**Hand-over after the customer visit: UV-C disinfection tower**

The customer sells hygiene equipment to hospitals and care homes from a catalogue. They want a UV-C disinfection tower: a mains-fed column of upright lamps that one person pushes into an empty room, plugs in and starts from outside. They expect to sell 100 a year. Buyers' own technicians will look after it.

What it must do:

- Give at least 900 W of lamp output at 254 nm, spread all round.
- Run from a 230 V, 32 A socket, at a connected load of about 3.5 kW. Mains may sag by 10%. Older wards have only 16 A sockets; there, half output must still reach all sides.
- Shield the lamps from knocks and hands while it is moved. There must be no loose covers to fit or lose, and the change between shielded and open takes at most 10 s.
- Press with no more than 150 N on a hand caught in anything powered.
- Put the lamps out if the door opens or if anyone moves within 4 m. Nobody may be able to start the lamps from inside the room.

Moving it:

- It is pushed straight through doors of 800 mm clear width.
- Height at most 1,650 mm, so that the user can see over it. Mass at most 110 kg.
- The handles take 200 N, pushing or steering. The tower must not tip when that push meets blocked wheels, wherever on the handle the hands are.
- It must stand still on its own once parked.

Surroundings and upkeep:

- Indoor use, IP21. Everything near the lamps sees UV-C and lamp heat.
- A technician changes a lamp standing on the floor, without opening the top of the tower.
- Electrical gear must be reachable without taking the tower apart.

Processes and suppliers are open.

The designer's answer:

**How many lamps, and how they share the mains**

The 900 W of UV-C comes first, because it sets the size of everything else. An ordinary 1.2 m low-pressure lamp gives about 30 W of UV-C, so 30 would be needed. At 80 mm spacing they fill a circle of 30 × 80 / π = 764 mm, too wide for the door once shielded. Amalgam lamps of nearly the same length give 65 W each. Twelve make 780 W, which is short. Fourteen would just do, but half of them is seven, which ballasts for two lamps can't feed in pairs. Sixteen make 1,040 W.

Eight ballasts feed two lamps each. They draw 8 × 1.9 = 15.2 A, or 3.5 kW, and about 17 A at 207 V. Within each bank of four, one ballast feeds lamps 1 and 3 and the other 2 and 4. With half the ballasts enabled, every second lamp burns all round, at about 7.7 A. That suits a 16 A socket through an adapter.

**Shielding lamps that must also shine**

A sleeve round the whole tower would have to rise 1.2 m to clear the lamps, far past the height limit. Hinged doors would sweep the room and shade it when open. Instead each lamp stands in its own tube with a long window, and the tube turns half a turn to hide it.

The tubes are 6063 aluminium, 69.85 mm outside with a 2 mm wall. Each window covers 120° and is 1,120 mm long, about 60 mm across. Only a third of the light leaves directly; the rest depends on reflection in the tube.

**Four banks instead of an even ring**

The lamps stand on a 220 mm radius, 21° apart in a bank and 27° between banks. The wide gaps leave 33 mm between tubes, and the handle rungs pass there, about 14 mm thick at that point. Even spacing would leave 16 mm, or 1 mm each side of a rung. The uprights and outriggers stand on the same four diagonals.

Through such a gap fingers could reach round a closed tube into its window. So a fixed strip stands in each, 22 mm wide and cut from 4.76 mm sheet, on three standoffs from the column. It starts just over the outrigger's foot block, ends above the windows and has holes where rungs pass.

**One drive for sixteen tubes**

Sixteen motors would need sixteen drivers and sets of limit switches. A central ring gear would be about 380 mm across and need its own large bearing around the cable ways. One 15 mm HTD belt does the job, with 36-tooth pulleys on the tubes and 24 teeth on the motor.

The 10 rpm motor turns the tubes at 10 × 6 × 24/36 = 40°/s, so a stroke takes 4.5 s. The foot bushes rub with about 16 × 1.4 kg × 9.81 × 0.15 × 0.023 m = 0.8 N m. With belt and bearings I estimate 1.3 to 1.9 N m, to be measured. The motor gives 5 N m, but a slip hub passes 2.5 N m. At 87% efficiency that is 2.5 × 1.5 × 0.87 = 3.3 N m at the tubes. A window's edge, 35 mm from its axis, then presses with at most 94 N.

Two springs pull the motor with about 170 N together, which puts 85 N in each belt run. At slip the runs differ by 2.5 / 0.0191 = 131 N, so the slack one still keeps about 20 N. A cam and two switches end the stroke, and the gearbox holds.

**Heat, growth and lamp changes**

A tube 40 K hotter grows 1210 × 23e-6 × 40 = 1.1 mm. Its foot turns on a graphite-bronze bush, which carries the weight. Its upper ball bearing slides in the deck, with 3.4 mm free between tube and crown.

The lamp rests on a sprung PTFE seat and plugs into a fixed socket above. Its pins reach 22 mm above the window's upper edge. Pressing the lamp down 26 mm frees it, and it swings out through the window with the lid on.

**Frame and mass**

A 12.7 mm base plate and a 12.7 mm deck are joined by four 30 × 30 mm slotted uprights. Both plates are 6061; in steel they would add about 23 kg and break the mass limit. The base keeps 3.35 mm of metal above and below the M6 threads in its edge.

The ballasts could lie under the lamps, but they would need two layers and raise the light by 120 mm. They go inside the column, on four trays that also brace the uprights. Four bent skins close the column, each with a hatch in front of the gear.

**Standing on a narrow base**

The casters swivel on a 445 mm radius, on the diagonals, which makes the tower 721 mm wide over their pads. Each outrigger is cut from an angle profile, with a 16 mm leg and a 26 mm arm. With the tower rocking on two casters, one carries 481 N. The leg sees about 32 MPa at its upper screw.

At a handle bar's end, nearly all of the 200 N goes into one rung. Its 10 mm shank sees 200 N × 61 mm / 98 mm³ = 124 MPa. With rung nuts 22 mm long the upright's slot lips would see about 163 MPa, close to the 170 MPa that 6063-T6 is sure to bear. The nuts are 44 mm long, which leaves about 82 MPa if they spread the load evenly.

**Cooling and supply**

The ballasts lose 8 × (437 − 400) = 296 W. One 185 m³/h fan below and one above move air up the column. At half the free flow the air warms by about 10 K.

The cord enters through a clamped gland in a block under the base and rises to a second gland in the deck. Mains then passes a C25 breaker with a 30 mA trip and two 40 A contactors in series. Lamp leads are PTFE and part at connectors under the lid. The lid's harness has slack and a connector too. A copper braid earths each turning tube.

**Keeping people out of the light**

A reset button on the lid only arms the safety relay. The handset's start key works only in a coded holder, screwed to the wall outside the door. Holders come with the tower, one for every room that it is to serve. The key counts only after the door has opened and shut and the room has been quiet for 10 s. A 45 s warning follows. The door sensor, four motion sensors, stop buttons and a thermostat each drop both contactors. Eight UV sensors measure the dose.

**Making a hundred a year**

This volume doesn't carry injection moulds for large parts. Plates and sheets are laser cut, then milled, drilled or bent. Most round parts are turned. The crown skirt is thermoformed polycarbonate with 3° of draft, and the lid is spun. Lamps, ballasts, casters, bearings, belt, motor and safety gear are bought.

**Building and servicing it**

The column is built and wired first, on a stand, and then closed with its skins. Handles and gap strips go on, and spindles and tubes follow. The deck is lowered over the bare shafts, and the bearings are pressed on from above. Belt, sensors, lamps and lid come next, outriggers and casters last. A tube can later come out from the floor with belt and timing untouched. The lower fan drops out on its own plate.

**Check against the brief**

- UV-C output: met, 1,040 W at the lamps where 900 W are asked, and all round, through 120° windows at most 27° apart. The dose in a room is to be tested.
- Supply: met, 3.5 kW, 17 A at 207 V behind a 25 A breaker, and half output all round at 7.7 A.
- Shielding: met against knocks, as each lamp stands 23 mm inside its tube's wall, without loose covers and in 4.5 s of the 10 s by calculation. Met against fingers by the strips in the 33 mm gaps between the banks. A strip's edge lies √(40.4² + 8.7²) = 41.3 mm from the nearest tube's axis, which leaves 41.3 − 34.9 = 6.4 mm. Between the tubes of one bank 10 mm stay open, less than the 12 mm of a test finger. Over each strip's upper end, though, an opening 33 mm wide and 1,305.4 − 1,285.6 = 19.8 mm high is left under the crown, 11 mm above the windows. Whether a bent finger gets from there into a closed tube's window is to be tested; strips 15 mm longer would leave only 5 mm.
- Pressing force: met by calculation, 94 N of the 150 N allowed. The slip hub's setting is to be measured.
- Door: met, 721 mm when pushed straight through 800 mm. Casters swung fully outward span 863 mm, so it must not be reversed in a doorway.
- Height: met, 1,472 mm over the stop button, under 1,650 mm.
- Mass: the budget is 98 kg, and a sum by groups gives about 102 kg. Both are under 110 kg; to be weighed.
- Handle strength: to be tested. The rungs' shanks have room to spare: 124 MPa, where 303 is sure to bear about 190 MPa. Their roots have less: the 6.2 mm thread relief takes at most 200 × 131 / 12.7 = 2.1 kN, or 68 MPa, on top of the preload. A tightening torque that keeps it under its yield is still to be worked out. The uprights' slot lips would come close to their yield with rung nuts 22 mm long; nuts of 44 mm halve the load on each millimetre of lip, if they spread it evenly.
- Tipping: met by calculation. With trailing casters the tipping line is 273 mm from the axis, so the tower resists 98 × 9.81 × 0.273 = 262 N m. At the bars' upper end, 1,054 mm up, 200 N makes 211 N m. With the swivels on a 405 mm radius and the bars 200 mm higher it would tip: 98 × 9.81 × 0.244 = 235 N m would meet 200 × 1.254 = 251 N m.
- Motion within 4 m: missed close in. The sensors reach 5 m, but between their 110° fields lie blind wedges out to about 1.4 m from the axis. Their lenses, 1.39 m up and 0.29 m out, also miss the floor nearer than 0.29 + 1.39 / tan 55° = 1.26 m. The door sensor is the first guard. Four more motion sensors, on the safety relay's spare inputs and tilted 30° down, must bring the wedges in to about 0.5 m and the blind floor to about 0.7 m; to be tested with someone lying beside the tower, ballasts off. Their tilted seats, in the free lobe of each bank, and the way of their leads to the relay are still to be worked out.
- Lamps out when the door opens: its sensor drops both contactors; to be tested with the interlocks.
- Starting from inside: met, as the start key works only in the coded holder outside the door, and a door that opens after that stops the start. With a key that worked anywhere, someone could open and shut the door, stay in with the handset, keep still or out of the sensors' sight for 10 s and then through the 45 s warning, and start the lamps. Every room needs its holder, and the holder must be screwed to the wall: a loose one could be carried inside.
- Standing still: met once the pedals are pressed: all four casters have total-lock brakes.
- IP21: to be tested, above all round the sensor noses and the breaker window.
- UV-C and lamp heat: to be tested on the painted polycarbonate skirt, the motion sensors' polycarbonate cases and HDPE lenses, and the rubber of casters and cord. Whatever turns brittle needs a shade or another material. The parts next to the lamps are metal, PTFE and ceramic.
- Lamp change: met, through the window with the lid on. With the lamps off, the tubes are first turned open by hand.
- Access to gear: missed in the column. A hatch comes off only after the two tubes in front of it, though belt and crown stay in place. The gear in the crown needs only the lid's four screws undone. To ask the customer: may two tubes come out for this, or should the ballasts go under the lamps, at 1,472 + 120 = 1,592 mm height? That height is for the ballasts alone; the fuses, distribution block, inrush limiter and mains filter would need a place outside the column too.

One more point stays open: without power, turning the tubes by hand means slipping the hub. That takes about (3.75 + 1.9) / 0.035 = 160 N at a tube's surface, so two hands. After a power cut the lamps stay bare until then. If a trial shows that closing them takes more than 10 s, the slip hub needs a hand release.

**People close to the tower, and access to the gear**

The model that follows doesn't have the four tilted motion sensors. Its release waits for them, and for the customer's answer on access to the gear. The wall holders for the handset are neither drawn nor in its parts list, and must be ordered for each room.

design.py (build123d, millimetres) builds the pieces and their assembly, and ends with product, the parts list, where each made piece names the folder of its shop programs. Its other words: bodies: what moves as one, the first standing still; joins: how the copies of a body hold; joints: a tree, each at 0 in the pose drawn; couples: gears, screws, belts and cables; followers: pushed along until they touch; rolls: how it runs on the floor; springs: their two ends; cables: drawn only; order: each copy with the way it comes from, and how far; show: about six seconds of the product at work; along: threaded on before the wire is fixed; yearly: how many are made in a year; spec: the ratings, loads, sizes and flows of such a product; drives: what moves each axis. Part 1 of 4:

FILE: design.py
"""UV-C disinfection tower: sixteen amalgam lamps in turning shutter tubes, on a hand-pushed caster base."""
import math

from build123d import *


# ---------------------------------------------------------------- layout
LAMP_R = 220  # pitch circle of the lamps
LAMP_STEP = 21  # degrees between the lamps of one bank
BANKS = [-90, 0, 90, 180]  # front, right, rear, left
GAPS = [a + 45 for a in BANKS]  # uprights, outriggers and handles stand between the banks
IN_BANK = [LAMP_STEP * (k - 1.5) for k in range(4)]
LAMPS = [a + b for a in BANKS for b in IN_BANK]
PLATE = 12.7  # base plate and top deck
CLEAR = {3: 3.4, 4: 4.5, 5: 5.5, 6: 6.6, 8: 9}  # clearance holes
COUNTERSINK = {6: 13.5, 8: 18}  # for ISO 10642 heads
PITCH = {3: 0.5, 4: 0.7, 5: 0.8, 6: 1, 8: 1.25}

# ---------------------------------------------------------------- base
BASE_R, BASE_FLAT, BASE_Z = 264, 260, 73
BASE_TOP = BASE_Z + PLATE
RIM_SCREWS, RIM_TAP = [-30, 0, 30], 17  # outrigger screws in the plate's edge
FAN_OPENING, FAN_PITCH = 114, 105  # 120 mm fan
FAN_HOLES = [(x * FAN_PITCH / 2, y * FAN_PITCH / 2) for x in (-1, 1) for y in (-1, 1)]
FAN_HOLES_TURNED = [(x * FAN_PITCH / 2**0.5, y * FAN_PITCH / 2**0.5) for x, y in ((1, 0), (0, 1), (-1, 0), (0, -1))]
FAN_WAY, FAN_PLATE, FAN_PLATE_T = 123, 170, 4.76  # the lower fan stands on a plate of its own, and comes out downward with it
GLAND_AT, GLAND_THREAD, GLAND_PITCH = (-128, 73), 20, 1.5  # the cord rises from here to a second gland in the deck, beside the breaker
GLAND_FLATS, GLAND_H, GLAND_THREAD_L, GLAND_GUARD = 24, 24, 7, 70
CORD, BEND = 11, 3.2  # the cord's diameter; every cable's bend radius, in diameters
CORD_BLOCK_W, CORD_BLOCK_H, CORD_BLOCK_BACK, CORD_BLOCK_FRONT, CORD_BLOCK_CHAMFER = 50.8, 31.75, 13, 53, 2  # about the rising cord
CORD_WAY, CORD_WAY_AT, CORD_WAY_L, CORD_WAY_DEEP, CORD_DROP = 22, 4, 46, 27, 16  # the cord turns upward in a pocket of the block
CORD_BLOCK_SCREWS, CORD_BLOCK_SPOT, CORD_BLOCK_SINK = [(x, y) for x in (-18, 18) for y in (-5, 45)], 9.5, 5.5
BOND_AT = (125, 0)  # the base plate's earth screw
FOOT_L, FOOT_W, FOOT_H, FOOT_SCREWS, FOOT_TAP = 87, 19.05, 88.9, [35, 73], 20
BRACE_Z = [125, 167]  # the outrigger's upper screws

LEG_T, LEG_W, LEG_Z = 16, 92, 71  # the outrigger's upright leg
ARM_T, ARM_ROOT_R, NECK_W, PAD_D, ARM_CHAMFER = 26, 10, 72, 92, 2
CASTER_R, CASTER_H, CASTER_STEM, CASTER_PITCH = 445, 185, 12, 1.75
ARM_L, LEG_H = CASTER_R - BASE_FLAT, CASTER_H + ARM_T - LEG_Z
NECK_R, NECK_AT = 10, ARM_L - math.sqrt((PAD_D / 2) ** 2 - (NECK_W / 2) ** 2)
COVER_T, COVER_INSET = 1.21, 3.5
WHEEL_D, WHEEL_W, TREAD, TRAIL = 150, 32, 12, 42
CASTER_HEADINGS = [-15, -35, -35, -35]
PEDAL_AT, PEDAL_SWING = (60, -21), 12

# ---------------------------------------------------------------- column
UPRIGHT_R, UPRIGHT, UPRIGHT_L, UPRIGHT_TAP = 145, 30, 1222, 22  # 30 x 30 profile, slot 8
SLOT_W, SLOT_LIP, SLOT_ROOM, SLOT_DEPTH, UPRIGHT_CORE, UPRIGHT_CORNER = 8.2, 2.2, 16.5, 9, 6.8, 2
COLUMN_FACE = UPRIGHT_R + UPRIGHT / 2
SKIN_BEND, SKIN_T, SKIN_H, SKIN_EDGE, SKIN_NOTCH, SKIN_WASHER = 2, 1.21, 1221, 0.6, 8.6, 1.4
SKIN_TABS, SKIN_TAB, SKIN_TAB_STEP = [300, 1114], 24, 15  # at each height two skins' tabs lie over the slot, one above the other
SKIN_MIDDLE, SKIN_STUD_Z = 161, 110  # the flat inner face behind a bank, and its earth stud
SKIN_HALF = COLUMN_FACE * 2**0.5 - SKIN_MIDDLE
SKIN_FLANGE = SKIN_MIDDLE * 2**0.5 - COLUMN_FACE  # from the corner to an upright's slot
SERVICE_W, SERVICE_SPANS, SERVICE_CORNER = 112, [(205, 690), (730, 1060)], 6  # two openings in each skin, before rail gear, ballasts and thermostat
HATCH_HALF, HATCH_FLANGE, HATCH_LAP, HATCH_HOLE = SKIN_HALF + 1.2, 12, 20, 5  # one hatch covers both
HATCH_Z, HATCH_TOP = SERVICE_SPANS[0][0] - HATCH_LAP, SERVICE_SPANS[-1][1] + HATCH_LAP
HATCH_SCREWS = [(y, z) for y in (-45, 45) for z in (195, 710, 1070)]
TRAY_R, TRAY_L, TRAY_T, TRAY_FLANGE, TRAY_BEND, TRAY_Z = 82, 860, 1.9, 56, 2, 190  # a tray faces outward behind each bank
TRAY_HALF = TRAY_R - UPRIGHT / 2**0.5
TRAY_SCREW_AT = UPRIGHT_R - (TRAY_R + TRAY_HALF) / 2**0.5  # along the flange, to the upright's slot
TRAY_SCREWS, RAIL_Y, BALLAST_Y, TRAY_GROMMET = [170, 520, 840], 80, [350, 690], (-28, 172)
FLAP_NECK, FLAP_ROOT, FLAP_GAP = 12, 52, 1.5  # the flaps under the trays close the shaft between them
THERMOSTAT_TRAY, THERMOSTAT_AT = 1, (-41, 836)  # over an upper ballast
BALLAST_W, BALLAST_L, BALLAST_H, BALLAST_FOOT, BALLAST_PLUG = 105, 210, 60, 1.5, 27
BALLAST_HOLES = [(-40, -117), (40, 117)]
RAIL_L, LONG_RAIL_L, RAIL_H, RAIL_HOLES = 112, 132, 7.5, [(-45, 0), (45, 0)]  # EN 60715 top-hat rail 35 x 7.5
CLINCH_HOLE = 5.4
BALLAST_NUTS = [(x, y + at) for at in BALLAST_Y for x, y in BALLAST_HOLES]
RAIL_NUTS = [(x, y + RAIL_Y) for x, y in RAIL_HOLES]
GEAR_L, GEAR_PLUG = 90, 20  # modular rail gear to DIN 43880
RAIL_TRAYS, CROWN_RAILS, CROWN_RAIL_R, RAIL_LIFT = [1, 3], [180, 0], 140, 40  # two rails lie on trays, two stand on the deck
GEAR = {"Fuse block": (0, -27, 54), "Distribution block": (0, 27, 54), "Inrush limiter": (1, -27, 54), "Mains filter": (1, 27, 54),
        "Circuit breaker": (2, 36, 36), "Contactor A": (2, 0, 36), "Contactor B": (2, -36, 36),
        "Power supply": (3, -38, 54), "Supply fuse": (3, -7, 8), "Safety relay": (3, 19.5, 45), "Safety receiver": (3, 53.25, 22.5)}  # rail, place on it, width
TOGGLE_Z, TOGGLE_R, TOGGLE_W, TOGGLE_L, TOGGLE_SWING = 54, 7, 28, 14, 60

# ---------------------------------------------------------------- push handles
HANDLE_D, HANDLE_L, HANDLE_Z, HANDLE_GAPS = 12.7, 452, 828, [GAPS[0], GAPS[3], GAPS[2]]  # the cord is wound on the third, at the rear
RUNG_D, RUNG_L, RUNGS = 10, 126, [-172, 0, 172]
RUNG_HEX, RUNG_HEX_L, RUNG_CONE, RUNG_CONE_TO = 25.4, 16, 24, 70  # its root, between the tubes
RUNG_STUD, RUNG_RELIEF, RUNG_SEAT, RUNG_TAP, HANDLE_SPOT, HANDLE_SINK = 9.5, (6.2, 2.5), 1.5, 9, 8, 1.4
RUNG_R = COLUMN_FACE + SKIN_T
RUNG_HEIGHTS = [HANDLE_Z + z for z in RUNGS]  # the rungs clamp the skins' edges; where there is no handle, screws do
HANDLE_R = RUNG_R + RUNG_L + HANDLE_D / 2 - RUNG_SEAT
RUNG_NUT_L = 44  # spreads a rung's pull along the slot's lips
STRIP_W, STRIP_T, STRIP_L, STRIP_Z, STRIP_HOLE = 22, 4.76, 1110, BASE_TOP + FOOT_H + 1, 14  # keeps fingers out of the gap between two banks
STRIP_HEIGHTS, STRIP_POST = [230, 740, 1220], 60  # its standoffs
STRIP_R, STRIP_GAPS = RUNG_R + SKIN_WASHER + STRIP_POST, HANDLE_GAPS + [a for a in GAPS if a not in HANDLE_GAPS]

# ---------------------------------------------------------------- shutter and lamp
TUBE_D, TUBE_WALL, TUBE_L = 69.85, 2, 1210
WINDOW_L, WINDOW_CORNER, WINDOW_FROM = 1120, 25, 63
WINDOW_SIDE, WINDOW_FLOOR = 60, 14  # each side is cut along the radius at this angle, which leaves a square edge, and the cut ends this far from the axis
BUSH_BORE, BUSH_D, BUSH_L, BUSH_FLANGE, BUSH_WALL = 40, 44, 16, 53, 2  # ISO 3547 flanged bush
BUSH_SEAT, BUSH_FREE = BUSH_D - 0.02, BUSH_D + 0.06  # the seat is M7, so that the bush stays tight in hot aluminium
SPINDLE_JOURNAL = BUSH_BORE - 0.15  # before plating; it runs free in the bush, whose bore closes as it is pressed in
BEARING_BORE, BEARING_D, BEARING_T, BALL_CIRCLE, BALL_D = 35, 47, 7, 41, 3.5  # ISO 15 ball bearing 6807
BEARING_FIT, BEARING_SEAT = BEARING_BORE + 0.01, BEARING_D + 0.02  # k5 on the shaft; G7 in the deck, where it slides as the tube grows
BEARING_LIP_D, BEARING_LIP = 44, 1  # a lip 1.2 under the bearing; the shaft hangs on it while its tube is out
JOURNAL = BEARING_BORE - 0.1
COLLAR_L, COLLAR_LIP, COLLAR_D = 16, 2, TUBE_D - 2 * TUBE_WALL - 0.25
COLLAR_SCREWS, COLLAR_SCREW_IN, COLLAR_TAP = [125, 235], 7, 8  # on the closed side, from the tube's end
END_COLLAR_TAP, END_COLLAR_DRILL = 7, 9  # the drill's point stays clear of the bush's seat
SPINDLE_PILOT, SPINDLE_PILOT_L, SPINDLE_FLANGE, SPINDLE_FLANGE_T = 20, 1.5, 50, 2.3
SPINDLE_JOURNAL_L, SPINDLE_CUP, SPINDLE_H, SPINDLE_BORE, SPINDLE_FLOOR, SPINDLE_POCKET = 20, 36, 54, 32.5, 3.5, 4
SHAFT_L, SHAFT_BORE, SHOULDER_D, SHOULDER_L = 60, 28.5, 39, 7.9
HUB_RELIEF, HUB_RELIEF_AT, HUB_RELIEF_BALL = 1.2, 9.5, 15.875  # on the window's side, so that a loosened tube can swing 4 degrees on the hub
KEYWAYS, KEYWAY_W, KEYWAY_FLOOR, KEYWAY_FROM = [135, 225], 3.6, 15.9, 22  # dog-point screws in them clock pulley and cam to the window
DOG_D, DOG_L, DOG_SCREW_L = 3.5, 2.5, 8  # ISO 4028 M5
SHUTTER_Z = BASE_TOP + SPINDLE_FLANGE_T + BUSH_WALL
SHUTTER_TOP = SHUTTER_Z + COLLAR_LIP + TUBE_L  # 3.4 under the skirt: room to grow when hot
SHUTTER_TURN = 180
LAMP_D, LAMP_L, LAMP_CAP, LAMP_PIN, LAMP_Z = 19, 1145, 32, 7, 145  # T6 amalgam lamp, four pins at one end
SOCKET_L, SOCKET_WAIST, SOCKET_WAIST_L = 22, 16.5, 3.4
SEAT_D, SEAT_L, SEAT_CUP, SEAT_CUP_L, SEAT_RECESS, SEAT_RECESS_L, SEAT_VENT = 32, 37, 19.5, 12, 25, 20, 6
SEAT_FUNNEL, SEAT_FUNNEL_L = 30, 8
SEAT_Z = LAMP_Z + SEAT_CUP_L - SEAT_L
SPRING_D, SPRING_WIRE, SPRING_COILS, SPRING_FREE = 24, 1.6, 6, 64  # 11 N on the lamp, 33 N with the seat 26 down; without a lamp the seat stays in its bore
SPRING_Z = BASE_TOP + SPINDLE_FLOOR
SPRING_L = SEAT_Z + SEAT_RECESS_L - SPRING_Z

# ---------------------------------------------------------------- deck and drive
DECK_R, DECK_NOTCH_AT, DECK_NOTCH_R = 250, 255, 24
DECK_Z = BASE_TOP + UPRIGHT_L
DECK_TOP = DECK_Z + PLATE
GROMMET_R, GROMMET_HOLE, GROMMET_BORE, GROMMET_FLANGE, GROMMET_LIP = 100, 30, 24, 34, 1.6
MAINS_AT, SIGNAL_AT, BOND_WAY = (-105, 45), (-127, -72), (127, -72)  # further grommets
DECK_EARTHS = [((-95, 150), GLAND_AT), ((95, -150), BOND_WAY)]  # the cord's own earth screw and that of the bonding wire, each with the point that it faces
BELT_PITCH, BELT_W, BELT_TEETH, BELT_BACK, BELT_LAND, BELT_TOOTH = 5, 15, 450, 1.17, 0.57, 1.9  # HTD 5M
BELT_Z = DECK_TOP + 22.5
SHUTTER_TEETH, MOTOR_TEETH, PULLEY_FACE, PULLEY_FLANGE, PULLEY_HUB_L = 36, 24, 17, 1.5, 8
PULLEY_MID = PULLEY_HUB_L + PULLEY_FLANGE + PULLEY_FACE / 2
SHUTTER_HUB, MOTOR_HUB = 52, 27
STRAP_R, STRAP_ANGLE, STRAP_TAP, STRAP_END = (BEARING_BORE + SHUTTER_HUB) / 4, 45, 9, (31, 16)  # a shutter's earth strap: its screw in the pulley's hub, and that in the bridge, from the lamp
IDLER_D, IDLER_SLEEVE, IDLER_SPACER_D, IDLER_SPACER_L, IDLER_SPACER_BORE = 22, 21, 14, 12, 8.2
GAP_IDLER_R, BANK_IDLER_R, LOOP_IDLER = 214.9, 231.9, (83, 32)  # whole teeth lie between the pulleys, so the keyed windows agree within 1.5 degrees
SPACER_D, SPACER_WALL, SPACER_L = 38.1, 1.5, 16  # between a bearing and its pulley
BEARING_Z = SHUTTER_TOP + SHOULDER_L
MOTOR_BANK, MOTOR_D, MOTOR_L, MOTOR_BOSS, MOTOR_PCD, MOTOR_SHAFT = BANKS[2], 56, 164, 32, 44, 12
MOTOR_PLATE, MOTOR_PLATE_T, MOTOR_TRAVEL = (128, 58), 4.76, 10
MOTOR_SCREWS = [(x * 42, y * 15) for x in (-1, 1) for y in (-1, 1)]
GUIDE_D, GUIDE_L = 5, 6  # shoulder screws, under which the motor plate slides
ANCHOR_X, ANCHOR_NEAR, ANCHOR_FAR, ANCHOR_D, ANCHOR_HIGH = 54, -10, 48, 5, (18, 23)  # spring anchors on the plate and on the deck
HOOK_AT, HOOK_Z = 2.75, DECK_TOP + 22.9  # a hook's wire lies in the groove behind its anchor
PULL_D, PULL_WIRE, PULL_COILS, PULL_FREE = 13, 1.8, 14, 48  # two springs of 5.4 N/mm keep 85 N in the belt; 40 K changes that by 5 N
MASTER = 6  # the shutter that carries the limit cam
CAM_LOW, CAM_HIGH, CAM_T, CAM_RAMP = 30, 32.5, 10, 8
CAM_BOSS_L = SPACER_L - CAM_T  # the cam takes the place of this shutter's spacer
CAM_Z = BEARING_Z + BEARING_T + CAM_BOSS_L
SWITCH_ANGLE, CAM_LOBE, SWITCH_PRESSED = 145, 116, 5.35
STOP_R, STOP_D, STOP_RELIEF, STOP_ARC, STOP_L, STOP_H = 28.5, 5, 8, 178, 20, 10
BOARD_AT, BOARD, BOARD_T, BOARD_LIFT = (0, -133), (150, 80), 1.6, 15
BOARD_HOLES = [(x, y) for x in (-70, 0, 70) for y in (-35, 35)]
PLUGS = {**{f"UV{k + 1}": (x, -33) for k, x in enumerate([-15, 15, 28, 41, 54, -54, -41, -28])},
         **{f"BANK{k + 1}": (-65, -22 + 8 * k) for k in range(4)},
         "POWER": (-56, 34), "MOTOR": (-44, 33), "SAFETY": (-21, 33), "FAN1": (12, 33), "FAN2": (25, 33), "LINK": (38, 33), "CLOSED": (68, 22), "OPEN": (68, 14)}
PLUG_H = {"XH": 7, "PH": 6, "VH": 11}  # JST headers of 2.5, 2 and 3.96 mm pitch
PLUG_SERIES = {**dict.fromkeys(PLUGS, "XH"), "POWER": "VH", "FAN1": "PH", "FAN2": "PH"}  # supply and fans take no other lead

# ---------------------------------------------------------------- crown
SENSOR_Z, SENSOR_HOLE = 1390, 29
LOBE_AT, LOBE_R, VALLEY_R, SKIRT_DRAFT = 240, 48, 12, 3  # at the sensors' height
SKIRT_WALL, SKIRT_EDGE = 2.3, 6
SKIRT_H = 116  # it ends inside the lid's rim, 6.7 under the lid; the air leaves there, downward
SKIRT_OPENING, SKIRT_SHAFT_HOLE, SKIRT_SCREW_R, SKIRT_SCREW_HOLE = 184, 50, 196, 6.5
LID_D, LID_RIM, LID_T, LID_EDGE = 600, 15, 2.28, 4
PILLAR_R, PILLAR_L = 178, 110
LID_TOP = DECK_TOP + PILLAR_L + LID_T
STOP_AT, RESET_AT, BEACON_AT, BUTTON_HOLE, BUTTON_KEY = (0, 175), (0, 115), (0, 55), 22.3, (7.4, 3.6)
BREAKER_AT, BREAKER_OPENING = (-CROWN_RAIL_R, GEAR["Circuit breaker"][1]), (40, 32)  # smaller than the breaker's nose, which hides its terminals
HOOD, HOOD_H, HOOD_FLAP_T, HOOD_SWING = (68, 60), 7, 3, 100  # the sealed window over the breaker
HOOD_SCREWS, HOOD_TAP = [(x, y) for x in (-24, 24) for y in (-20, 20)], 5  # from below into blind inserts, inside the seal
HOOD_SEAL, HOOD_SEAL_W, HOOD_SEAL_T, HOOD_GROOVE = (62, 54), 3, 2, 1.4  # foam, squeezed by 30%
HARNESS, HARNESS_LIFT, CLIP_T, CLIP_REACH = 6, 70, 1.2, 11  # the lid's harness, and the clip that holds it before the safety relay
HARNESS_POST, LID_CLIP_AT, LID_CLIP_H = (72, -GEAR["Safety relay"][1] - CLIP_REACH), (-45, 70), 5
CRADLE_AT, CRADLE_WALL, CRADLE_H = (140, 50), 1.5, 10
REMOTES = {"Handset": (-21, (55, 120, 18)), "Door sensor": (28.5, (40, 70, 18))}  # place across the cradle and size
STANDOFF_R = LAMP_R * math.cos(math.radians(LAMP_STEP / 2))
STANDOFF_ANGLES, STANDOFF_LOW, STANDOFF_HIGH = [-LAMP_STEP, LAMP_STEP], 35, 15
BRIDGE_T, BRIDGE_IN, BRIDGE_OUT, BRIDGE_ARC, BRIDGE_SCALLOP, BRIDGE_BEND = 3.04, 203, 258, 72, SHUTTER_HUB + 3, 4
BRIDGE_Z = DECK_TOP + STANDOFF_LOW
TAB_R, TAB_W, TAB_ABOVE, TAB_HOLE, TAB_SCREWS = 267, 46, 19, 28, 17.5
MOTION_LOBES, UV_LOBES = [IN_BANK[0]], [IN_BANK[1], IN_BANK[3]]
SOCKET_PLATE_Z = BRIDGE_Z + BRIDGE_T + STANDOFF_HIGH
SOCKET_PLATE_W, SOCKET_PLATE_HOLE, SOCKET_PLATE_SLOT = 34, 13.3, 7
HOLDER_D, HOLDER_MOUTH, HOLDER_MOUTH_L, HOLDER_BORE, HOLDER_SPIGOT, HOLDER_SPIGOT_L = 27, 19.5, 35, 8, 13, 3
HOLDER_LEAD_IN, HOLDER_SCREW_AT, HOLDER_TAP, HOLDER_SET_Z = 2.5, 10.5, 9, HOLDER_MOUTH_L - SOCKET_L / 2
HOLDER_Z = LAMP_Z + LAMP_L + SOCKET_L - HOLDER_MOUTH_L
HOLDER_L = round(SOCKET_PLATE_Z - HOLDER_Z, 2)
NOSE_D, NOSE_L, NOSE_BORE, SENSOR_FLANGE, SENSOR_FLANGE_T = 27.5, 21.5, 22, 42, 5
DIFFUSER_D, DIFFUSER_T, DIFFUSER_SEAT = 25, 2, 25.2
SENSOR_BOARD, SENSOR_PLUG = (44, 30), 7

# ---------------------------------------------------------------- bought units
SWITCH_L = 27.8  # body length
SWITCH_H = 15.9  # body height
SWITCH_T = 10.3  # body thickness
SWITCH_HOLE = 3.1  # mounting holes
SWITCH_HX = 22.2  # holes' distance along the body
SWITCH_HY = 10.3  # holes' distance across the body
SWITCH_PLUNGER = 6.3  # plunger's place along the body, from its middle
SWITCH_FREE = 10.75  # plunger's top above the body's middle, free
SWITCH_TAB = 4.8  # width of the push-on terminals
SWITCH_TAB_T = 0.5  # terminals' thickness
SWITCH_TAB_L = 8  # terminals' length
SWITCH_HINGE = -11.5  # lever's hinge along the body, from its middle
SWITCH_TILT = 6.89  # lever's slope when free
SWITCH_LEVER = 25  # lever's length from its hinge to its tip or to the roller's axis
SWITCH_ROLLER = 4.8  # roller's diameter
SWITCH_SWING, SWITCH_PIVOT, ROLLER_AT = 6.8, (SWITCH_HINGE, SWITCH_H / 2 + 0.25), (SWITCH_LEVER, 1.2 + SWITCH_ROLLER / 2)
SWITCH_HOLES = [(s * SWITCH_HX / 2, -s * SWITCH_HY / 2) for s in (-1, 1)]

THERMOSTAT_CAP = 17  # cap's brim
THERMOSTAT_CAP_H = 4.5  # top of the cap's collar
THERMOSTAT_BODY = 15  # body diameter
THERMOSTAT_BODY_H = 11  # top of the body
THERMOSTAT_TOP = 20  # top of the tabs
THERMOSTAT_TAB = 6.3  # tab width
THERMOSTAT_TAB_T = 0.8  # tab thickness
THERMOSTAT_PITCH = 24  # between the screws
THERMOSTAT_HOLE = 3.4  # screw hole
THERMOSTAT_LONG = 32  # length over the bracket

ESTOP_D = 22  # threaded body in the hole
ESTOP_COLLAR = 29.5  # collar diameter
ESTOP_COLLAR_H = 11  # collar height
ESTOP_HEAD = 40  # mushroom head diameter
ESTOP_HEAD_H = 19  # head height
ESTOP_RISE = 39  # head's top above the panel
ESTOP_TRAVEL = 5  # travel to the latch
ESTOP_PANEL = 2  # panel thickness that it is drawn for
ESTOP_MAX_PANEL = 5  # thickest panel
ESTOP_NUT = 29  # fixing ring diameter
ESTOP_NUT_H = 6  # fixing ring height
ESTOP_DEEP = 47  # depth behind the panel's front
ESTOP_BLOCK_W = 10  # width of one contact block
ESTOP_BLOCK_L = 38  # length of the contact blocks
ESTOP_BLOCKS = 2  # contact blocks side by side
ESTOP_SCREW = 5.5  # head of a terminal screw, turned from behind

RESET_BEZEL = 29.5  # bezel diameter
RESET_BEZEL_H = 11  # bezel height
RESET_THREAD = 22  # barrel thread, major diameter
RESET_BUTTON = 22.5  # button diameter
RESET_RAISE = 0  # button's top above the bezel
RESET_TRAVEL = 4  # button travel
RESET_PANEL = 2  # panel thickness for which the nut is drawn
RESET_BLOCKS = [-10]  # x of each contact block's middle
RESET_BLOCK_L = 40  # contact block length, along y
RESET_DEPTH = 52  # depth behind the panel's front

BEACON_D = 22  # body's thread
BEACON_HEAD = 29  # collar diameter
BEACON_FRONT = 12  # height in front of the panel
BEACON_DEPTH = 42  # depth behind the panel's front
BEACON_NUT_H = 5  # nut thickness
BEACON_BAY = 9  # depth of the terminal bays
BEACON_LENS_D = 18  # the lens's thread

RING_B = {4: 8, 5: 9.5}  # ring's outer diameter, for each screw
RING_T = 0.8  # ring thickness
RING_F = 7.3  # from the stud's axis to the sleeve
RING_H = 10.5  # sleeve length
RING_BARREL = 4.0  # barrel's outer diameter; its bore is BARREL - 2 T
RING_BARRELL = 4.8  # barrel length
RING_SLEEVE = 4.9  # sleeve diameter before crimping

UP, DOWN = (Align.CENTER, Align.CENTER, Align.MIN), (Align.CENTER, Align.CENTER, Align.MAX)
FLIP, OUTWARD = Rot(180, 0, 0), Rot(0, 90, 0)


def polar(r, angle, side=0):
    """The point at radius r on the ray at this angle, moved sideways to the left."""
    c, s = math.cos(math.radians(angle)), math.sin(math.radians(angle))
    return r * c - side * s, r * s + side * c


def shifted(at, x, y):
    return at[0] + x, at[1] + y


def station(angle, r=0, z=0, side=0):
    """A frame on the ray at this angle, with x pointing outward."""
    return Rot(0, 0, angle) * Pos(r, side, z)


def rim(part, z, radius):
    """The circular edges of that radius at that height."""
    return [e for e in part.edges().filter_by(GeomType.CIRCLE) if abs(e.arc_center.Z - z) < 0.01 and abs(e.radius - radius) < 0.01]


# ---------------------------------------------------------------- the belt's way round pulleys and idlers
def pitch_radius(teeth):
    return teeth * BELT_PITCH / (2 * math.pi)


def belt_wheels(motor_r):
    """Centre and pitch radius of each wheel, anticlockwise; an idler on the belt's back has a negative radius."""
    back, wheels = -IDLER_D / 2 - BELT_BACK, []
    for bank in BANKS:
        pulleys = [(*polar(LAMP_R, bank + a), pitch_radius(SHUTTER_TEETH)) for a in IN_BANK]
        middle = [(*polar(BANK_IDLER_R, bank), back)]
        if bank == MOTOR_BANK:
            middle = [(*polar(LOOP_IDLER[0], bank, -LOOP_IDLER[1]), back), (*polar(motor_r, bank), pitch_radius(MOTOR_TEETH)), (*polar(LOOP_IDLER[0], bank, LOOP_IDLER[1]), back)]
        wheels += pulleys[:2] + middle + pulleys[2:] + [(*polar(GAP_IDLER_R, bank + 45), back)]
    return wheels


def belt_legs(motor_r):
    """For each wheel: centre, radius, the belt's heading on arrival, its wrap, and the straight run that follows."""
    wheels, runs = belt_wheels(motor_r), []
    for (x0, y0, r0), (x1, y1, r1) in zip(wheels, wheels[1:] + wheels[:1]):
        span = math.hypot(x1 - x0, y1 - y0)
        lean = math.asin((r1 - r0) / span)
        runs.append((math.atan2(y1 - y0, x1 - x0) - lean, span * math.cos(lean)))
    return [(x, y, r, runs[k - 1][0], (runs[k][0] - runs[k - 1][0]) % math.copysign(2 * math.pi, r), runs[k][1]) for k, (x, y, r) in enumerate(wheels)]


def motor_radius():
    """Where the springs hold the motor, with the belt taut."""
    r = LOOP_IDLER[0] + MOTOR_D
    for _ in range(8):
        r += (BELT_TEETH * BELT_PITCH - sum(radius * wrap + run for _, _, radius, _, wrap, run in belt_legs(r))) / 2
    return r


MOTOR_R = motor_radius()
MOTOR_AT = polar(MOTOR_R, MOTOR_BANK)
MOTOR_SEAT = polar(round(MOTOR_R), MOTOR_BANK)
BELT_LEGS = belt_legs(MOTOR_R)
IDLERS = [(x, y) for x, y, r, *_ in BELT_LEGS if r < 0]


def on_wheel(x, y, r, heading):
    return x + r * math.sin(heading), y - r * math.cos(heading)


def on_belt(s, out):
    """The point s along the belt, and out behind its pitch line."""
    s %= BELT_TEETH * BELT_PITCH
    for x, y, r, heading, wrap, run in BELT_LEGS:
        if s <= r * wrap:
            return on_wheel(x, y, r + out, heading + s / r)
        s -= r * wrap
        if s <= run + 1e-6:
            px, py = on_wheel(x, y, r + out, heading + wrap)
            return px + s * math.cos(heading + wrap), py + s * math.sin(heading + wrap)
        s -= run


def in_mesh(centre, teeth, near, first_tooth):
    """The turn nearest to near at which this pulley's grooves take the belt's teeth."""
    s, step = -first_tooth, 360 / teeth
    for x, y, r, heading, wrap, run in BELT_LEGS:
        if math.dist((x, y), centre) < 1:
            return near + (math.degrees(heading - s / r) - 90 - near + step / 2) % step - step / 2
        s += r * wrap + run


def switch_place(side):
    """The open (-1) or closed (1) limit switch, its roller just clear of the cam's base circle."""
    roller = Vector(*SWITCH_PIVOT) + Vector(*ROLLER_AT).rotate(Axis.Z, SWITCH_TILT)
    seat = station(LAMPS[MASTER], LAMP_R, DECK_TOP) * station(side * SWITCH_ANGLE, CAM_LOW + 0.2 + SWITCH_ROLLER / 2) * Rot(0, 0, 90)
    return seat * (Location() if side > 0 else Location((0, 0, SWITCH_T), (0, 180, 0))) * Pos(-roller)


SPINDLES = [polar(LAMP_R, a) for a in LAMPS]
KEYED = [a + KEYWAYS[1] for a in LAMPS]
FIRST_TOOTH = math.radians(KEYED[MASTER] - in_mesh(SPINDLES[MASTER], SHUTTER_TEETH, KEYED[MASTER], 0)) * pitch_radius(SHUTTER_TEETH)
WINDOWS = [in_mesh(at, SHUTTER_TEETH, near, FIRST_TOOTH) - KEYWAYS[1] for at, near in zip(SPINDLES, KEYED)]  # the way that each window looks
UPRIGHTS = [polar(UPRIGHT_R, a) for a in GAPS]
FOOT_HOLES = [polar(BASE_FLAT - x, a) for a in GAPS for x in FOOT_SCREWS]
GROMMETS = [polar(GROMMET_R, a) for a in GAPS] + [MAINS_AT, SIGNAL_AT, BOND_WAY]
PILLARS = [polar(PILLAR_R, a) for a in GAPS]
STANDOFFS = [polar(STANDOFF_R, a + b) for a in BANKS for b in STANDOFF_ANGLES]
SKIRT_SCREWS = [polar(SKIRT_SCREW_R, a + b) for a in BANKS for b in STANDOFF_ANGLES]
MOTOR_PLATE_SCREWS = [(MOTOR_SEAT[0] + x, MOTOR_SEAT[1] + y) for x, y in MOTOR_SCREWS]
BOARD_POSTS = [(BOARD_AT[0] + x, BOARD_AT[1] + y) for x, y in BOARD_HOLES]
SWITCH_SCREWS = [tuple((switch_place(side) * Pos(x, y)).position)[:2] for side in (-1, 1) for x, y in SWITCH_HOLES]
THERMOSTAT_STUDS = [shifted(THERMOSTAT_AT, 0, s * (THERMOSTAT_PITCH / 2 + 0.15)) for s in (-1, 1)]
RAIL_POSTS = [polar(CROWN_RAIL_R, a, -x) for a in CROWN_RAILS for x, _ in RAIL_HOLES]
PLATE_ANCHORS = [(s * ANCHOR_X, ANCHOR_NEAR) for s in (-1, 1)]
DECK_ANCHORS = [(s * ANCHOR_X, MOTOR_SEAT[1] + ANCHOR_FAR) for s in (-1, 1)]
PULL_L = round(MOTOR_SEAT[1] + ANCHOR_FAR - MOTOR_R - ANCHOR_NEAR + 2 * HOOK_AT, 2)
STOP_PIN = polar(LAMP_R - STOP_R, LAMPS[MASTER])
DECK_TAPS = {3: BOARD_POSTS + SWITCH_SCREWS, 4: FAN_HOLES_TURNED + MOTOR_PLATE_SCREWS + DECK_ANCHORS + RAIL_POSTS + [HARNESS_POST], 5: SKIRT_SCREWS + [at for at, _ in DECK_EARTHS], 6: STANDOFFS + PILLARS, 8: IDLERS}
CORD_HOLE = shifted(GLAND_AT, 0, CORD_WAY_AT)
BASE_TAPS = {4: FAN_HOLES_TURNED, 5: [BOND_AT] + [shifted(GLAND_AT, *at) for at in CORD_BLOCK_SCREWS], 6: SPINDLES}
BASE_SCREWS = FOOT_HOLES + UPRIGHTS  # M8 from below, flush
SENSOR_ANGLES = [a + b for a in BANKS for b in MOTION_LOBES + UV_LOBES]


# ================================================================ made pieces: base
def base_outline():
    with BuildSketch() as plan:
        Circle(BASE_R)
        Rectangle(2 * BASE_FLAT, 2 * BASE_FLAT, rotation=45, mode=Mode.INTERSECT)  # flats for the outriggers
    return plan.sketch


def fan_way():
    with BuildSketch() as opening:
        RectangleRounded(FAN_WAY, FAN_WAY, 6)
    return opening.sketch


def make_base_plate():
    with BuildPart() as plate:
        extrude(base_outline(), amount=PLATE)
        extrude(fan_way(), amount=PLATE, mode=Mode.SUBTRACT)
        with Locations(CORD_HOLE):
            Hole(CORD_WAY / 2)
        chamfer(rim(plate, 0, CORD_WAY / 2) + rim(plate, PLATE, CORD_WAY / 2), 1)
        with Locations((0, 0, PLATE)):
            for size, places in BASE_TAPS.items():
                with Locations(*places):
                    Hole(size / 2)
            with Locations(*SPINDLES):
                Cylinder(SPINDLE_PILOT / 2, SPINDLE_PILOT_L + 0.5, align=DOWN, mode=Mode.SUBTRACT)
        with Locations(*[Pos(*at) * FLIP for at in BASE_SCREWS]):
            CounterSinkHole(CLEAR[8] / 2, COUNTERSINK[8] / 2, PLATE, 90)
        with Locations(*[station(a, BASE_FLAT, PLATE / 2, y) * OUTWARD for a in GAPS for y in RIM_SCREWS]):
            Cylinder(3, RIM_TAP, align=DOWN, mode=Mode.SUBTRACT)  # M6
    return plate.part


def fan_plate_outline():
    with BuildSketch() as plan:
        RectangleRounded(FAN_PLATE, FAN_PLATE, 12)
        Circle(FAN_OPENING / 2, mode=Mode.SUBTRACT)
        with Locations(*FAN_HOLES_TURNED):
            Circle(CLEAR[4] / 2, mode=Mode.SUBTRACT)  # the filter's screws hold it under the base plate
    return plan.sketch


def make_fan_plate():
    with BuildPart() as plate:
        extrude(fan_plate_outline(), amount=FAN_PLATE_T)
        with Locations(*FAN_HOLES):
            Hole(2)  # M4
    return plate.part


def cord_pocket():
    with BuildSketch() as pocket:
        with Locations((0, CORD_WAY_AT + (CORD_WAY_L - CORD_WAY) / 2)):
            SlotOverall(CORD_WAY_L, CORD_WAY, rotation=90)
    return pocket.sketch


GLAND_SEAT = Pos(0, CORD_BLOCK_FRONT, -CORD_DROP) * Rot(-90, 0, 0)
GLAND_BORE_L = CORD_BLOCK_FRONT - CORD_WAY_AT - CORD_WAY_L + CORD_WAY


def make_cord_block():
    """Its top lies under the base plate; the gland's thread is in line with the cord, so that no pull turns it."""
    with BuildPart() as block:
        with Locations((0, -CORD_BLOCK_BACK)):
            Box(CORD_BLOCK_W, CORD_BLOCK_BACK + CORD_BLOCK_FRONT, CORD_BLOCK_H, align=(Align.CENTER, Align.MIN, Align.MAX))
        chamfer(block.faces().sort_by(Axis.Z)[0].edges(), CORD_BLOCK_CHAMFER)
        extrude(cord_pocket(), amount=-CORD_WAY_DEEP, mode=Mode.SUBTRACT)
        with Locations(GLAND_SEAT):
            Cylinder(GLAND_THREAD / 2, GLAND_BORE_L, align=DOWN, mode=Mode.SUBTRACT)  # M20 x 1.5
        with Locations(*[Pos(*at, -CORD_BLOCK_H) * FLIP for at in CORD_BLOCK_SCREWS]):
            CounterBoreHole(CLEAR[5] / 2, CORD_BLOCK_SPOT / 2, CORD_BLOCK_SINK)
    return block.part


def arm_plan():
    """The outrigger from above: a tapered arm that ends in a round pad."""
    with BuildSketch() as plan:
        half = [(0, LEG_W / 2), (LEG_T + ARM_ROOT_R, LEG_W / 2), (NECK_AT, NECK_W / 2)]
        Polygon(*[(x, -y) for x, y in half], *half[::-1], align=None)
        with Locations((ARM_L, 0)):
            Circle(PAD_D / 2)
        fillet([v for v in plan.vertices() if abs(v.X - NECK_AT) < 0.1], NECK_R)
    return plan.sketch


def cover_outline():
    with BuildSketch() as plan:
        add(arm_plan())
        offset(amount=-COVER_INSET)
        fillet(plan.vertices().group_by(Axis.X)[0], 2)
    return plan.sketch


LEG_SCREWS = [(y, BASE_Z + PLATE / 2 - LEG_Z) for y in RIM_SCREWS] + [(0, z - LEG_Z) for z in BRACE_Z]


def angle_section():
    """The extrusion that the outrigger is cut from."""
    tip, under = ARM_L + PAD_D / 2 + 1, LEG_H - ARM_T
    with BuildSketch() as section:
        Polygon((0, 0), (LEG_T, 0), (LEG_T, under), (tip, under), (tip, LEG_H), (0, LEG_H), align=None)
        fillet(section.vertices().sort_by_distance((LEG_T, under))[0], ARM_ROOT_R)
    return section.sketch


def make_outrigger():
    with BuildPart() as outrigger:
        with BuildSketch(Plane.XZ):
            add(angle_section())
        extrude(amount=LEG_W, both=True)
        extrude(arm_plan(), amount=LEG_H, mode=Mode.INTERSECT)
        chamfer(outrigger.faces().sort_by(Axis.Z)[-1].edges(), ARM_CHAMFER)
        with Locations((ARM_L, 0, LEG_H)):
            Hole(CASTER_STEM / 2)  # M12
        with Locations(*[Pos(LEG_T, y, z) * OUTWARD for y, z in LEG_SCREWS]):
            CounterSinkHole(CLEAR[6] / 2, COUNTERSINK[6] / 2, LEG_T, 90)  # ISO 10642 M6
    return outrigger.part


def make_outrigger_cover():
    with BuildPart() as cover:
        extrude(cover_outline(), amount=COVER_T, dir=(0, 0, 1))
    return cover.part


def make_foot_block():
    with BuildPart() as block:
        Box(FOOT_L, FOOT_W, FOOT_H, align=(Align.MAX, Align.CENTER, Align.MIN))
        with Locations(*[(-x, 0) for x in FOOT_SCREWS]):
            Cylinder(4, FOOT_TAP, align=UP, mode=Mode.SUBTRACT)  # M8
        with Locations(*[Pos(0, 0, z - BASE_TOP) * OUTWARD for z in BRACE_Z]):
            Cylinder(3, RIM_TAP, align=DOWN, mode=Mode.SUBTRACT)  # M6
    return block.part


# ================================================================ made pieces: column
def upright_section():
    face, lip, floor = UPRIGHT / 2, UPRIGHT / 2 - SLOT_LIP, UPRIGHT / 2 - SLOT_DEPTH
    half = [(face, SLOT_W / 2), (lip, SLOT_W / 2), (lip, SLOT_ROOM / 2), (floor + 4, SLOT_ROOM / 2), (floor, SLOT_ROOM / 2 - 4)]
    with BuildSketch() as section:
        RectangleRounded(UPRIGHT, UPRIGHT, UPRIGHT_CORNER)
        with PolarLocations(0, 4):
            Polygon(*[(x, -y) for x, y in half[::-1]], *half, align=None, mode=Mode.SUBTRACT)
        Circle(UPRIGHT_CORE / 2, mode=Mode.SUBTRACT)
    return section.sketch


def make_upright():
    with BuildPart() as upright:
        extrude(upright_section(), amount=UPRIGHT_L)
        with Locations(Pos(0, 0, UPRIGHT_L), FLIP):
            Cylinder(4, UPRIGHT_TAP, align=DOWN, mode=Mode.SUBTRACT)  # M8
    return upright.part


def flap_outline():
    """A quarter of the shaft's floor, from the end of the flap's bend toward the column's axis."""
    tip, wide = TRAY_R - TRAY_BEND - 2 * FLAP_GAP, TRAY_HALF + 6
    half = [(FLAP_ROOT, 0), (FLAP_ROOT, 6), (wide, tip + FLAP_GAP - wide), (FLAP_GAP, tip)]
    with BuildSketch() as plan:
        Polygon(*[(-x, -y) for x, y in half], *[(x, -y) for x, y in half[::-1]], align=None)
        fillet([v for v in plan.vertices() if v.Y < -1], 1.5)
    return plan.sketch


def make_ballast_tray():
    """Its flanges lie on the sides of two uprights and brace the frame; its flap turns the lower fan's air outward, over the ballasts."""
    half = [Vector(TRAY_HALF, 0), *[Vector(TRAY_HALF, 0) + polar(TRAY_FLANGE, 45, t) for t in (0, TRAY_T)], Vector(TRAY_HALF - TRAY_T * math.tan(math.pi / 8), TRAY_T)]
    with BuildPart() as tray:
        with BuildSketch(Plane.XZ) as section:
            Polygon(*[(p.X, p.Y) for p in half], *[(-p.X, p.Y) for p in half[::-1]], align=None)
            back, front = section.vertices().group_by(Axis.Y)[:2]
            fillet(back, TRAY_BEND + TRAY_T)
            fillet(front, TRAY_BEND)
        extrude(amount=-TRAY_L)
        with BuildSketch(Plane.YZ):
            with Locations((-FLAP_NECK, -TRAY_BEND)):
                Circle(TRAY_BEND + TRAY_T)
                Circle(TRAY_BEND, mode=Mode.SUBTRACT)
                Rectangle(FLAP_NECK, FLAP_NECK, align=(Align.MAX, Align.MIN), mode=Mode.INTERSECT)
            Rectangle(FLAP_NECK, TRAY_T, align=(Align.MAX, Align.MIN))
        extrude(amount=FLAP_ROOT, both=True)
        with BuildSketch(Plane((0, -FLAP_NECK - TRAY_BEND, -TRAY_BEND), (1, 0, 0), (0, -1, 0))):
            add(flap_outline())
        extrude(amount=TRAY_T)
        with Locations(*[Pos(s * TRAY_HALF, y) * Rot(0, -45 * s, 0) * Pos(s * TRAY_SCREW_AT) for s in (-1, 1) for y in TRAY_SCREWS]):
            Cylinder(CLEAR[6] / 2, TRAY_T, align=UP, mode=Mode.SUBTRACT)  # M5, with room for the bends' scatter
        with Locations(*BALLAST_NUTS, *RAIL_NUTS):
            Hole(CLINCH_HOLE / 2)
        with Locations(*THERMOSTAT_STUDS):
            Hole(1.5)
        with Locations(TRAY_GROMMET):
            Hole(GROMMET_HOLE / 2)
    return tray.part


def skin_cutouts(s):
    """At the left (1) or right (-1) edge, about the upright's slot: the tabs' holes, room for the next skin's tabs, and half a hole for each rung and each gap strip's standoff."""
    with BuildSketch() as cutouts:
        with Locations(*[(0, z + s * SKIN_TAB_STEP) for z in SKIN_TABS]):
            Circle(CLEAR[6] / 2 + 0.5)
        with Locations(*[(0, z - s * SKIN_TAB_STEP) for z in SKIN_TABS]):
            RectangleRounded(SKIN_TAB + 4 * SKIN_EDGE, SKIN_TAB + 4 * SKIN_EDGE, 2)
        with Locations(*[(0, z) for z in RUNG_HEIGHTS + STRIP_HEIGHTS]):
            Circle(SKIN_NOTCH / 2)
    return cutouts.sketch


def channel_section(face, half, flange):
    """A sheet whose inner face lies at x = face, with a flange turned 45 degrees inward on each side."""
    tip = Vector(face, half) + polar(flange, 135)
    side = [Vector(face, half), tip, tip + polar(SKIN_T, 45), Vector(face + SKIN_T, half + SKIN_T * math.tan(math.pi / 8))]
    with BuildSketch() as section:
        Polygon(*[(p.X, p.Y) for p in side[::-1]], *[(p.X, -p.Y) for p in side], align=None)
        inner, outer = section.vertices().group_by(Axis.X)[-2:]
        fillet(outer, SKIN_BEND + SKIN_T)
        fillet(inner, SKIN_BEND)
    return section.sketch


def service_openings():
    """About the middle of the skin's lower edge, with the holes for the hatch's nuts."""
    with BuildSketch() as openings:
        for low, high in SERVICE_SPANS:
            with Locations((0, (low + high) / 2 - BASE_TOP)):
                RectangleRounded(SERVICE_W, high - low, SERVICE_CORNER)
        with Locations(*[(y, z - BASE_TOP) for y, z in HATCH_SCREWS]):
            Circle(CLINCH_HOLE / 2)
    return openings.sketch


def make_column_skin():
    """A quarter of the column; it stands on the base plate, and its own four tabs are screwed to two uprights."""
    with BuildPart() as skin:
        extrude(channel_section(SKIN_MIDDLE, SKIN_HALF, SKIN_FLANGE - SKIN_EDGE), amount=SKIN_H, dir=(0, 0, 1))
        for s in (-1, 1):
            edge = Plane((*polar(COLUMN_FACE, 45 * s), -BASE_TOP), (*polar(1, 45 * s + 90), 0), (*polar(1, 45 * s), 0))
            with BuildSketch(edge):
                with Locations(*[(0, z + s * SKIN_TAB_STEP) for z in SKIN_TABS]):
                    RectangleRounded(SKIN_TAB, SKIN_TAB, 2)
            extrude(amount=SKIN_T)
            with BuildSketch(edge):
                add(skin_cutouts(s))
            extrude(amount=SKIN_T, mode=Mode.SUBTRACT)
        with BuildSketch(Plane.YZ.offset(SKIN_MIDDLE)):
            add(service_openings())
            with Locations((0, SKIN_STUD_Z - BASE_TOP)):
                Circle(2.5)
        extrude(amount=SKIN_T, mode=Mode.SUBTRACT)
    return skin.part

def make_column_hatch():
    """It lies on the skin, and passes between a bank's outer tubes when the inner two are out."""
    with BuildPart() as hatch:
        extrude(channel_section(0, HATCH_HALF, HATCH_FLANGE), amount=HATCH_TOP - HATCH_Z, dir=(0, 0, 1))
        with BuildSketch(Plane.YZ):
            with Locations(*[(y, z - HATCH_Z) for y, z in HATCH_SCREWS]):
                Circle(HATCH_HOLE / 2)
        extrude(amount=SKIN_T, mode=Mode.SUBTRACT)
    return hatch.part


def make_handle_bar():
    with BuildPart() as bar:
        Cylinder(HANDLE_D / 2, HANDLE_L, rotation=(0, 90, 0))
        chamfer(bar.edges().filter_by(GeomType.CIRCLE), 1)
        with Locations(*[(x, 0, HANDLE_D / 2) for x in RUNGS]):
            CounterBoreHole(CLEAR[4] / 2, HANDLE_SPOT / 2, HANDLE_SINK)
        with Locations(*[(x, 0, -HANDLE_D / 2) for x in RUNGS]):
            Cylinder(RUNG_D / 2 + 0.1, RUNG_SEAT, align=UP, mode=Mode.SUBTRACT)
    return bar.part


def make_handle_rung():
    with BuildPart() as rung:
        with BuildSketch():
            RegularPolygon(RUNG_HEX / 2, 6, major_radius=False)
        extrude(amount=RUNG_HEX_L)
        with Locations((0, 0, RUNG_HEX_L)):
            Cone(RUNG_CONE / 2, RUNG_D / 2, RUNG_CONE_TO - RUNG_HEX_L, align=UP)
        with Locations((0, 0, RUNG_CONE_TO)):
            Cylinder(RUNG_D / 2, RUNG_L - RUNG_CONE_TO, align=UP)
        Cylinder(4, RUNG_STUD, align=DOWN)  # M8
        chamfer(rim(rung, -RUNG_STUD, 4), 0.8)
        chamfer(rim(rung, RUNG_L, RUNG_D / 2), 0.3)
        with BuildSketch():  # thread relief
            Circle(4)
            Circle(RUNG_RELIEF[0] / 2, mode=Mode.SUBTRACT)
        extrude(amount=-RUNG_RELIEF[1], mode=Mode.SUBTRACT)
        with Locations((0, 0, RUNG_L)):
            Cylinder(2, RUNG_TAP, align=DOWN, mode=Mode.SUBTRACT)  # M4
    return rung.part


def make_plain_gap_strip():
    """For the gap without a handle."""
    with BuildPart() as strip:
        with BuildSketch(Plane.YZ):
            with Locations((0, STRIP_L / 2)):
                RectangleRounded(STRIP_W, STRIP_L, 3)
            with Locations(*[(0, z - STRIP_Z) for z in STRIP_HEIGHTS]):
                Circle(CLEAR[6] / 2, mode=Mode.SUBTRACT)
        extrude(amount=STRIP_T)
    return strip.part


def make_gap_strip():
    with BuildPart() as strip:
        add(make_plain_gap_strip())
        with BuildSketch(Plane.YZ):
            with Locations(*[(0, z - STRIP_Z) for z in RUNG_HEIGHTS]):
                Circle(STRIP_HOLE / 2)
        extrude(amount=STRIP_T, mode=Mode.SUBTRACT)
    return strip.part


# ================================================================ made pieces: shutter and lamp mount
# A lamp is changed from the floor, with the lid on: press it 26 mm down against its spring, swing its top out of the window and lift it from its seat.
# So is a tube, while crown, belt and timing stay as they are: take lamp, seat, spring and the spindle's screw out of the window, close the shutters and
# undo the two upper collar screws; lift tube and spindle 1.5 mm, swing their foot 4 degrees outward, past the base plate, and lower them off the hub.
TUBE_SCREWS = [COLLAR_SCREW_IN, TUBE_L - COLLAR_SCREW_IN]


def make_shutter_tube():
    with BuildPart() as tube:
        with BuildSketch():
            Circle(TUBE_D / 2)
            Circle(TUBE_D / 2 - TUBE_WALL, mode=Mode.SUBTRACT)
        extrude(amount=TUBE_L)
        for s in (-1, 1):
            with BuildSketch(Plane.YZ.rotated((0, 0, s * WINDOW_SIDE)).offset(WINDOW_FLOOR)):
                with Locations((-s * TUBE_D, WINDOW_FROM + WINDOW_L / 2)):
                    RectangleRounded(2 * TUBE_D, WINDOW_L, WINDOW_CORNER)
            extrude(amount=TUBE_D, mode=Mode.SUBTRACT)
        with Locations(*[station(a, TUBE_D / 2, z) * OUTWARD for a in COLLAR_SCREWS for z in TUBE_SCREWS]):
            Cylinder(CLEAR[4] / 2, 3 * TUBE_WALL, mode=Mode.SUBTRACT)
    return tube.part


def make_end_collar():
    with BuildPart() as collar:
        Cylinder(TUBE_D / 2, COLLAR_LIP, align=UP)
        Cylinder(COLLAR_D / 2, COLLAR_L, align=UP)
        Hole(BUSH_SEAT / 2)
        chamfer(rim(collar, COLLAR_L, COLLAR_D / 2) + rim(collar, 0, BUSH_SEAT / 2), 1)
        chamfer(rim(collar, COLLAR_L, BUSH_SEAT / 2) + rim(collar, 0, TUBE_D / 2), 0.5)
        with Locations(*[station(a, COLLAR_D / 2, COLLAR_LIP + COLLAR_SCREW_IN) * OUTWARD for a in COLLAR_SCREWS]):
            Cylinder(2, END_COLLAR_TAP, align=DOWN, mode=Mode.SUBTRACT)  # M4
    return collar.part


def make_hollow_shaft():
    with BuildPart() as relief:
        with BuildSketch(Plane.XZ):
            with Locations(((COLLAR_D + HUB_RELIEF_BALL) / 2, -HUB_RELIEF_AT - COLLAR_L / 2)):
                SlotCenterToCenter(COLLAR_L, HUB_RELIEF_BALL, rotation=90)
        revolve(axis=Axis.Z)
    with BuildPart() as shaft:
        Cylinder(JOURNAL / 2, SHAFT_L, align=UP)
        Cylinder(BEARING_FIT / 2, SHOULDER_L + BEARING_T - 0.5, align=UP)
        Cylinder(SHOULDER_D / 2, SHOULDER_L, align=UP)
        Cylinder(COLLAR_D / 2, COLLAR_L, align=DOWN)  # closes the tube's upper end
        Hole(SHAFT_BORE / 2)
        chamfer(rim(shaft, SHAFT_L, JOURNAL / 2), 1.5)
        chamfer(rim(shaft, -COLLAR_L, COLLAR_D / 2) + rim(shaft, -COLLAR_L, SHAFT_BORE / 2), 1)
        chamfer(rim(shaft, 0, COLLAR_D / 2) + rim(shaft, SHAFT_L, SHAFT_BORE / 2) + rim(shaft, SHOULDER_L, SHOULDER_D / 2), 0.5)
        with Locations(Pos(-HUB_RELIEF, 0) * Rot(0, 0, 180)):
            add(relief.part, mode=Mode.SUBTRACT)
        with BuildSketch(*[Plane.YZ.rotated((0, 0, a)).offset(KEYWAY_FLOOR) for a in KEYWAYS]):
            with Locations((0, SHAFT_L)):
                SlotOverall(2 * (SHAFT_L - KEYWAY_FROM), KEYWAY_W, rotation=90)
        extrude(amount=JOURNAL / 2, mode=Mode.SUBTRACT)
        with Locations(*[station(a, COLLAR_D / 2, -COLLAR_SCREW_IN) * OUTWARD for a in COLLAR_SCREWS]):
            Cylinder(2, COLLAR_TAP, align=DOWN, mode=Mode.SUBTRACT)  # M4
    return shaft.part


def make_lamp_spindle():
    with BuildPart() as spindle:
        Cylinder(SPINDLE_PILOT / 2 - 0.05, SPINDLE_PILOT_L, align=DOWN)
        Cylinder(SPINDLE_FLANGE / 2, SPINDLE_FLANGE_T, align=UP)
        Cylinder(SPINDLE_JOURNAL / 2, SPINDLE_JOURNAL_L, align=UP)
        Cylinder(SPINDLE_CUP / 2, SPINDLE_H, align=UP)
        with Locations((0, 0, SPINDLE_H)):
            CounterBoreHole(CLEAR[6] / 2, SEAT_RECESS / 2, SPINDLE_H - SPINDLE_FLOOR)  # the screw's head lies inside the spring
            Hole(SPINDLE_BORE / 2, SPINDLE_H - SPINDLE_FLOOR - SPINDLE_POCKET)
        chamfer(rim(spindle, SPINDLE_JOURNAL_L, SPINDLE_JOURNAL / 2), 1.2)
        chamfer(rim(spindle, SPINDLE_H, SPINDLE_CUP / 2) + rim(spindle, SPINDLE_H, SPINDLE_BORE / 2) + rim(spindle, -SPINDLE_PILOT_L, SPINDLE_PILOT / 2 - 0.05), 0.5)
    return spindle.part


def make_lamp_seat():
    with BuildPart() as seat:
        Cylinder(SEAT_D / 2, SEAT_L, align=UP)
        with Locations((0, 0, SEAT_L)):
            CounterBoreHole(SEAT_VENT / 2, SEAT_CUP / 2, SEAT_CUP_L)
            Cone(SEAT_CUP / 2, SEAT_FUNNEL / 2, SEAT_FUNNEL_L, align=DOWN, mode=Mode.SUBTRACT)  # leads in a lamp that stands 5 aside
        Cylinder(SEAT_RECESS / 2, SEAT_RECESS_L, align=UP, mode=Mode.SUBTRACT)
        chamfer(rim(seat, 0, SEAT_D / 2) + rim(seat, 0, SEAT_RECESS / 2), 0.5)
    return seat.part


def make_lamp_spring():
    with BuildPart() as spring:  # the coil's envelope at its fitted length
        Cylinder(SPRING_D / 2, SPRING_L, align=UP)
        Hole(SPRING_D / 2 - SPRING_WIRE)
    return spring.part


def make_socket_holder():
    with BuildPart() as holder:
        Cylinder(HOLDER_D / 2, HOLDER_L, align=UP)
        Cylinder(HOLDER_SPIGOT / 2, HOLDER_L + HOLDER_SPIGOT_L, align=UP)
        with Locations(FLIP):
            CounterBoreHole(HOLDER_BORE / 2, HOLDER_MOUTH / 2, HOLDER_MOUTH_L)
        chamfer(rim(holder, 0, HOLDER_MOUTH / 2), HOLDER_LEAD_IN)
        chamfer(rim(holder, 0, HOLDER_D / 2) + rim(holder, HOLDER_L + HOLDER_SPIGOT_L, HOLDER_SPIGOT / 2), 0.5)
        with Locations((0, HOLDER_SCREW_AT, HOLDER_L)):
            Cylinder(1.5, HOLDER_TAP, align=DOWN, mode=Mode.SUBTRACT)  # M3, to the socket plate
        with Locations(Pos(0, 0, HOLDER_SET_Z) * OUTWARD):
            Cylinder(1.5, HOLDER_D, align=UP, mode=Mode.SUBTRACT)  # M3; the set screw stands in the socket's waist
    return holder.part


# ================================================================ made pieces: deck and drive
def deck_outline():
    with BuildSketch() as plan:
        Circle(DECK_R)
        with Locations(*[polar(DECK_NOTCH_AT, a) for a in GAPS]):
            Circle(DECK_NOTCH_R, mode=Mode.SUBTRACT)  # room for the skirt's deep valleys
        Circle(FAN_OPENING / 2, mode=Mode.SUBTRACT)
        with Locations(*GROMMETS):
            Circle(GROMMET_HOLE / 2, mode=Mode.SUBTRACT)
        with Locations(MOTOR_SEAT):
            SlotCenterToCenter(MOTOR_TRAVEL, MOTOR_D + 2, rotation=MOTOR_BANK, mode=Mode.SUBTRACT)
    return plan.sketch


def make_top_deck():
    with BuildPart() as deck:
        extrude(deck_outline(), amount=PLATE)
        with Locations(*[(*at, PLATE) for at in SPINDLES]):
            CounterBoreHole(BEARING_LIP_D / 2, BEARING_SEAT / 2, PLATE - BEARING_LIP)
        chamfer(rim(deck, PLATE, BEARING_SEAT / 2), 1)
        chamfer(rim(deck, 0, BEARING_LIP_D / 2), 0.4)  # a bore finds a bare shaft that leans by 6
        with Locations(GLAND_AT):
            Hole(GLAND_THREAD / 2)  # M20 x 1.5
        with Locations(*UPRIGHTS):
            Hole(CLEAR[8] / 2)
        with Locations(STOP_PIN):
            Hole(STOP_D / 2)
        for size, places in DECK_TAPS.items():
            with Locations(*places):
                Hole(size / 2)
    return deck.part
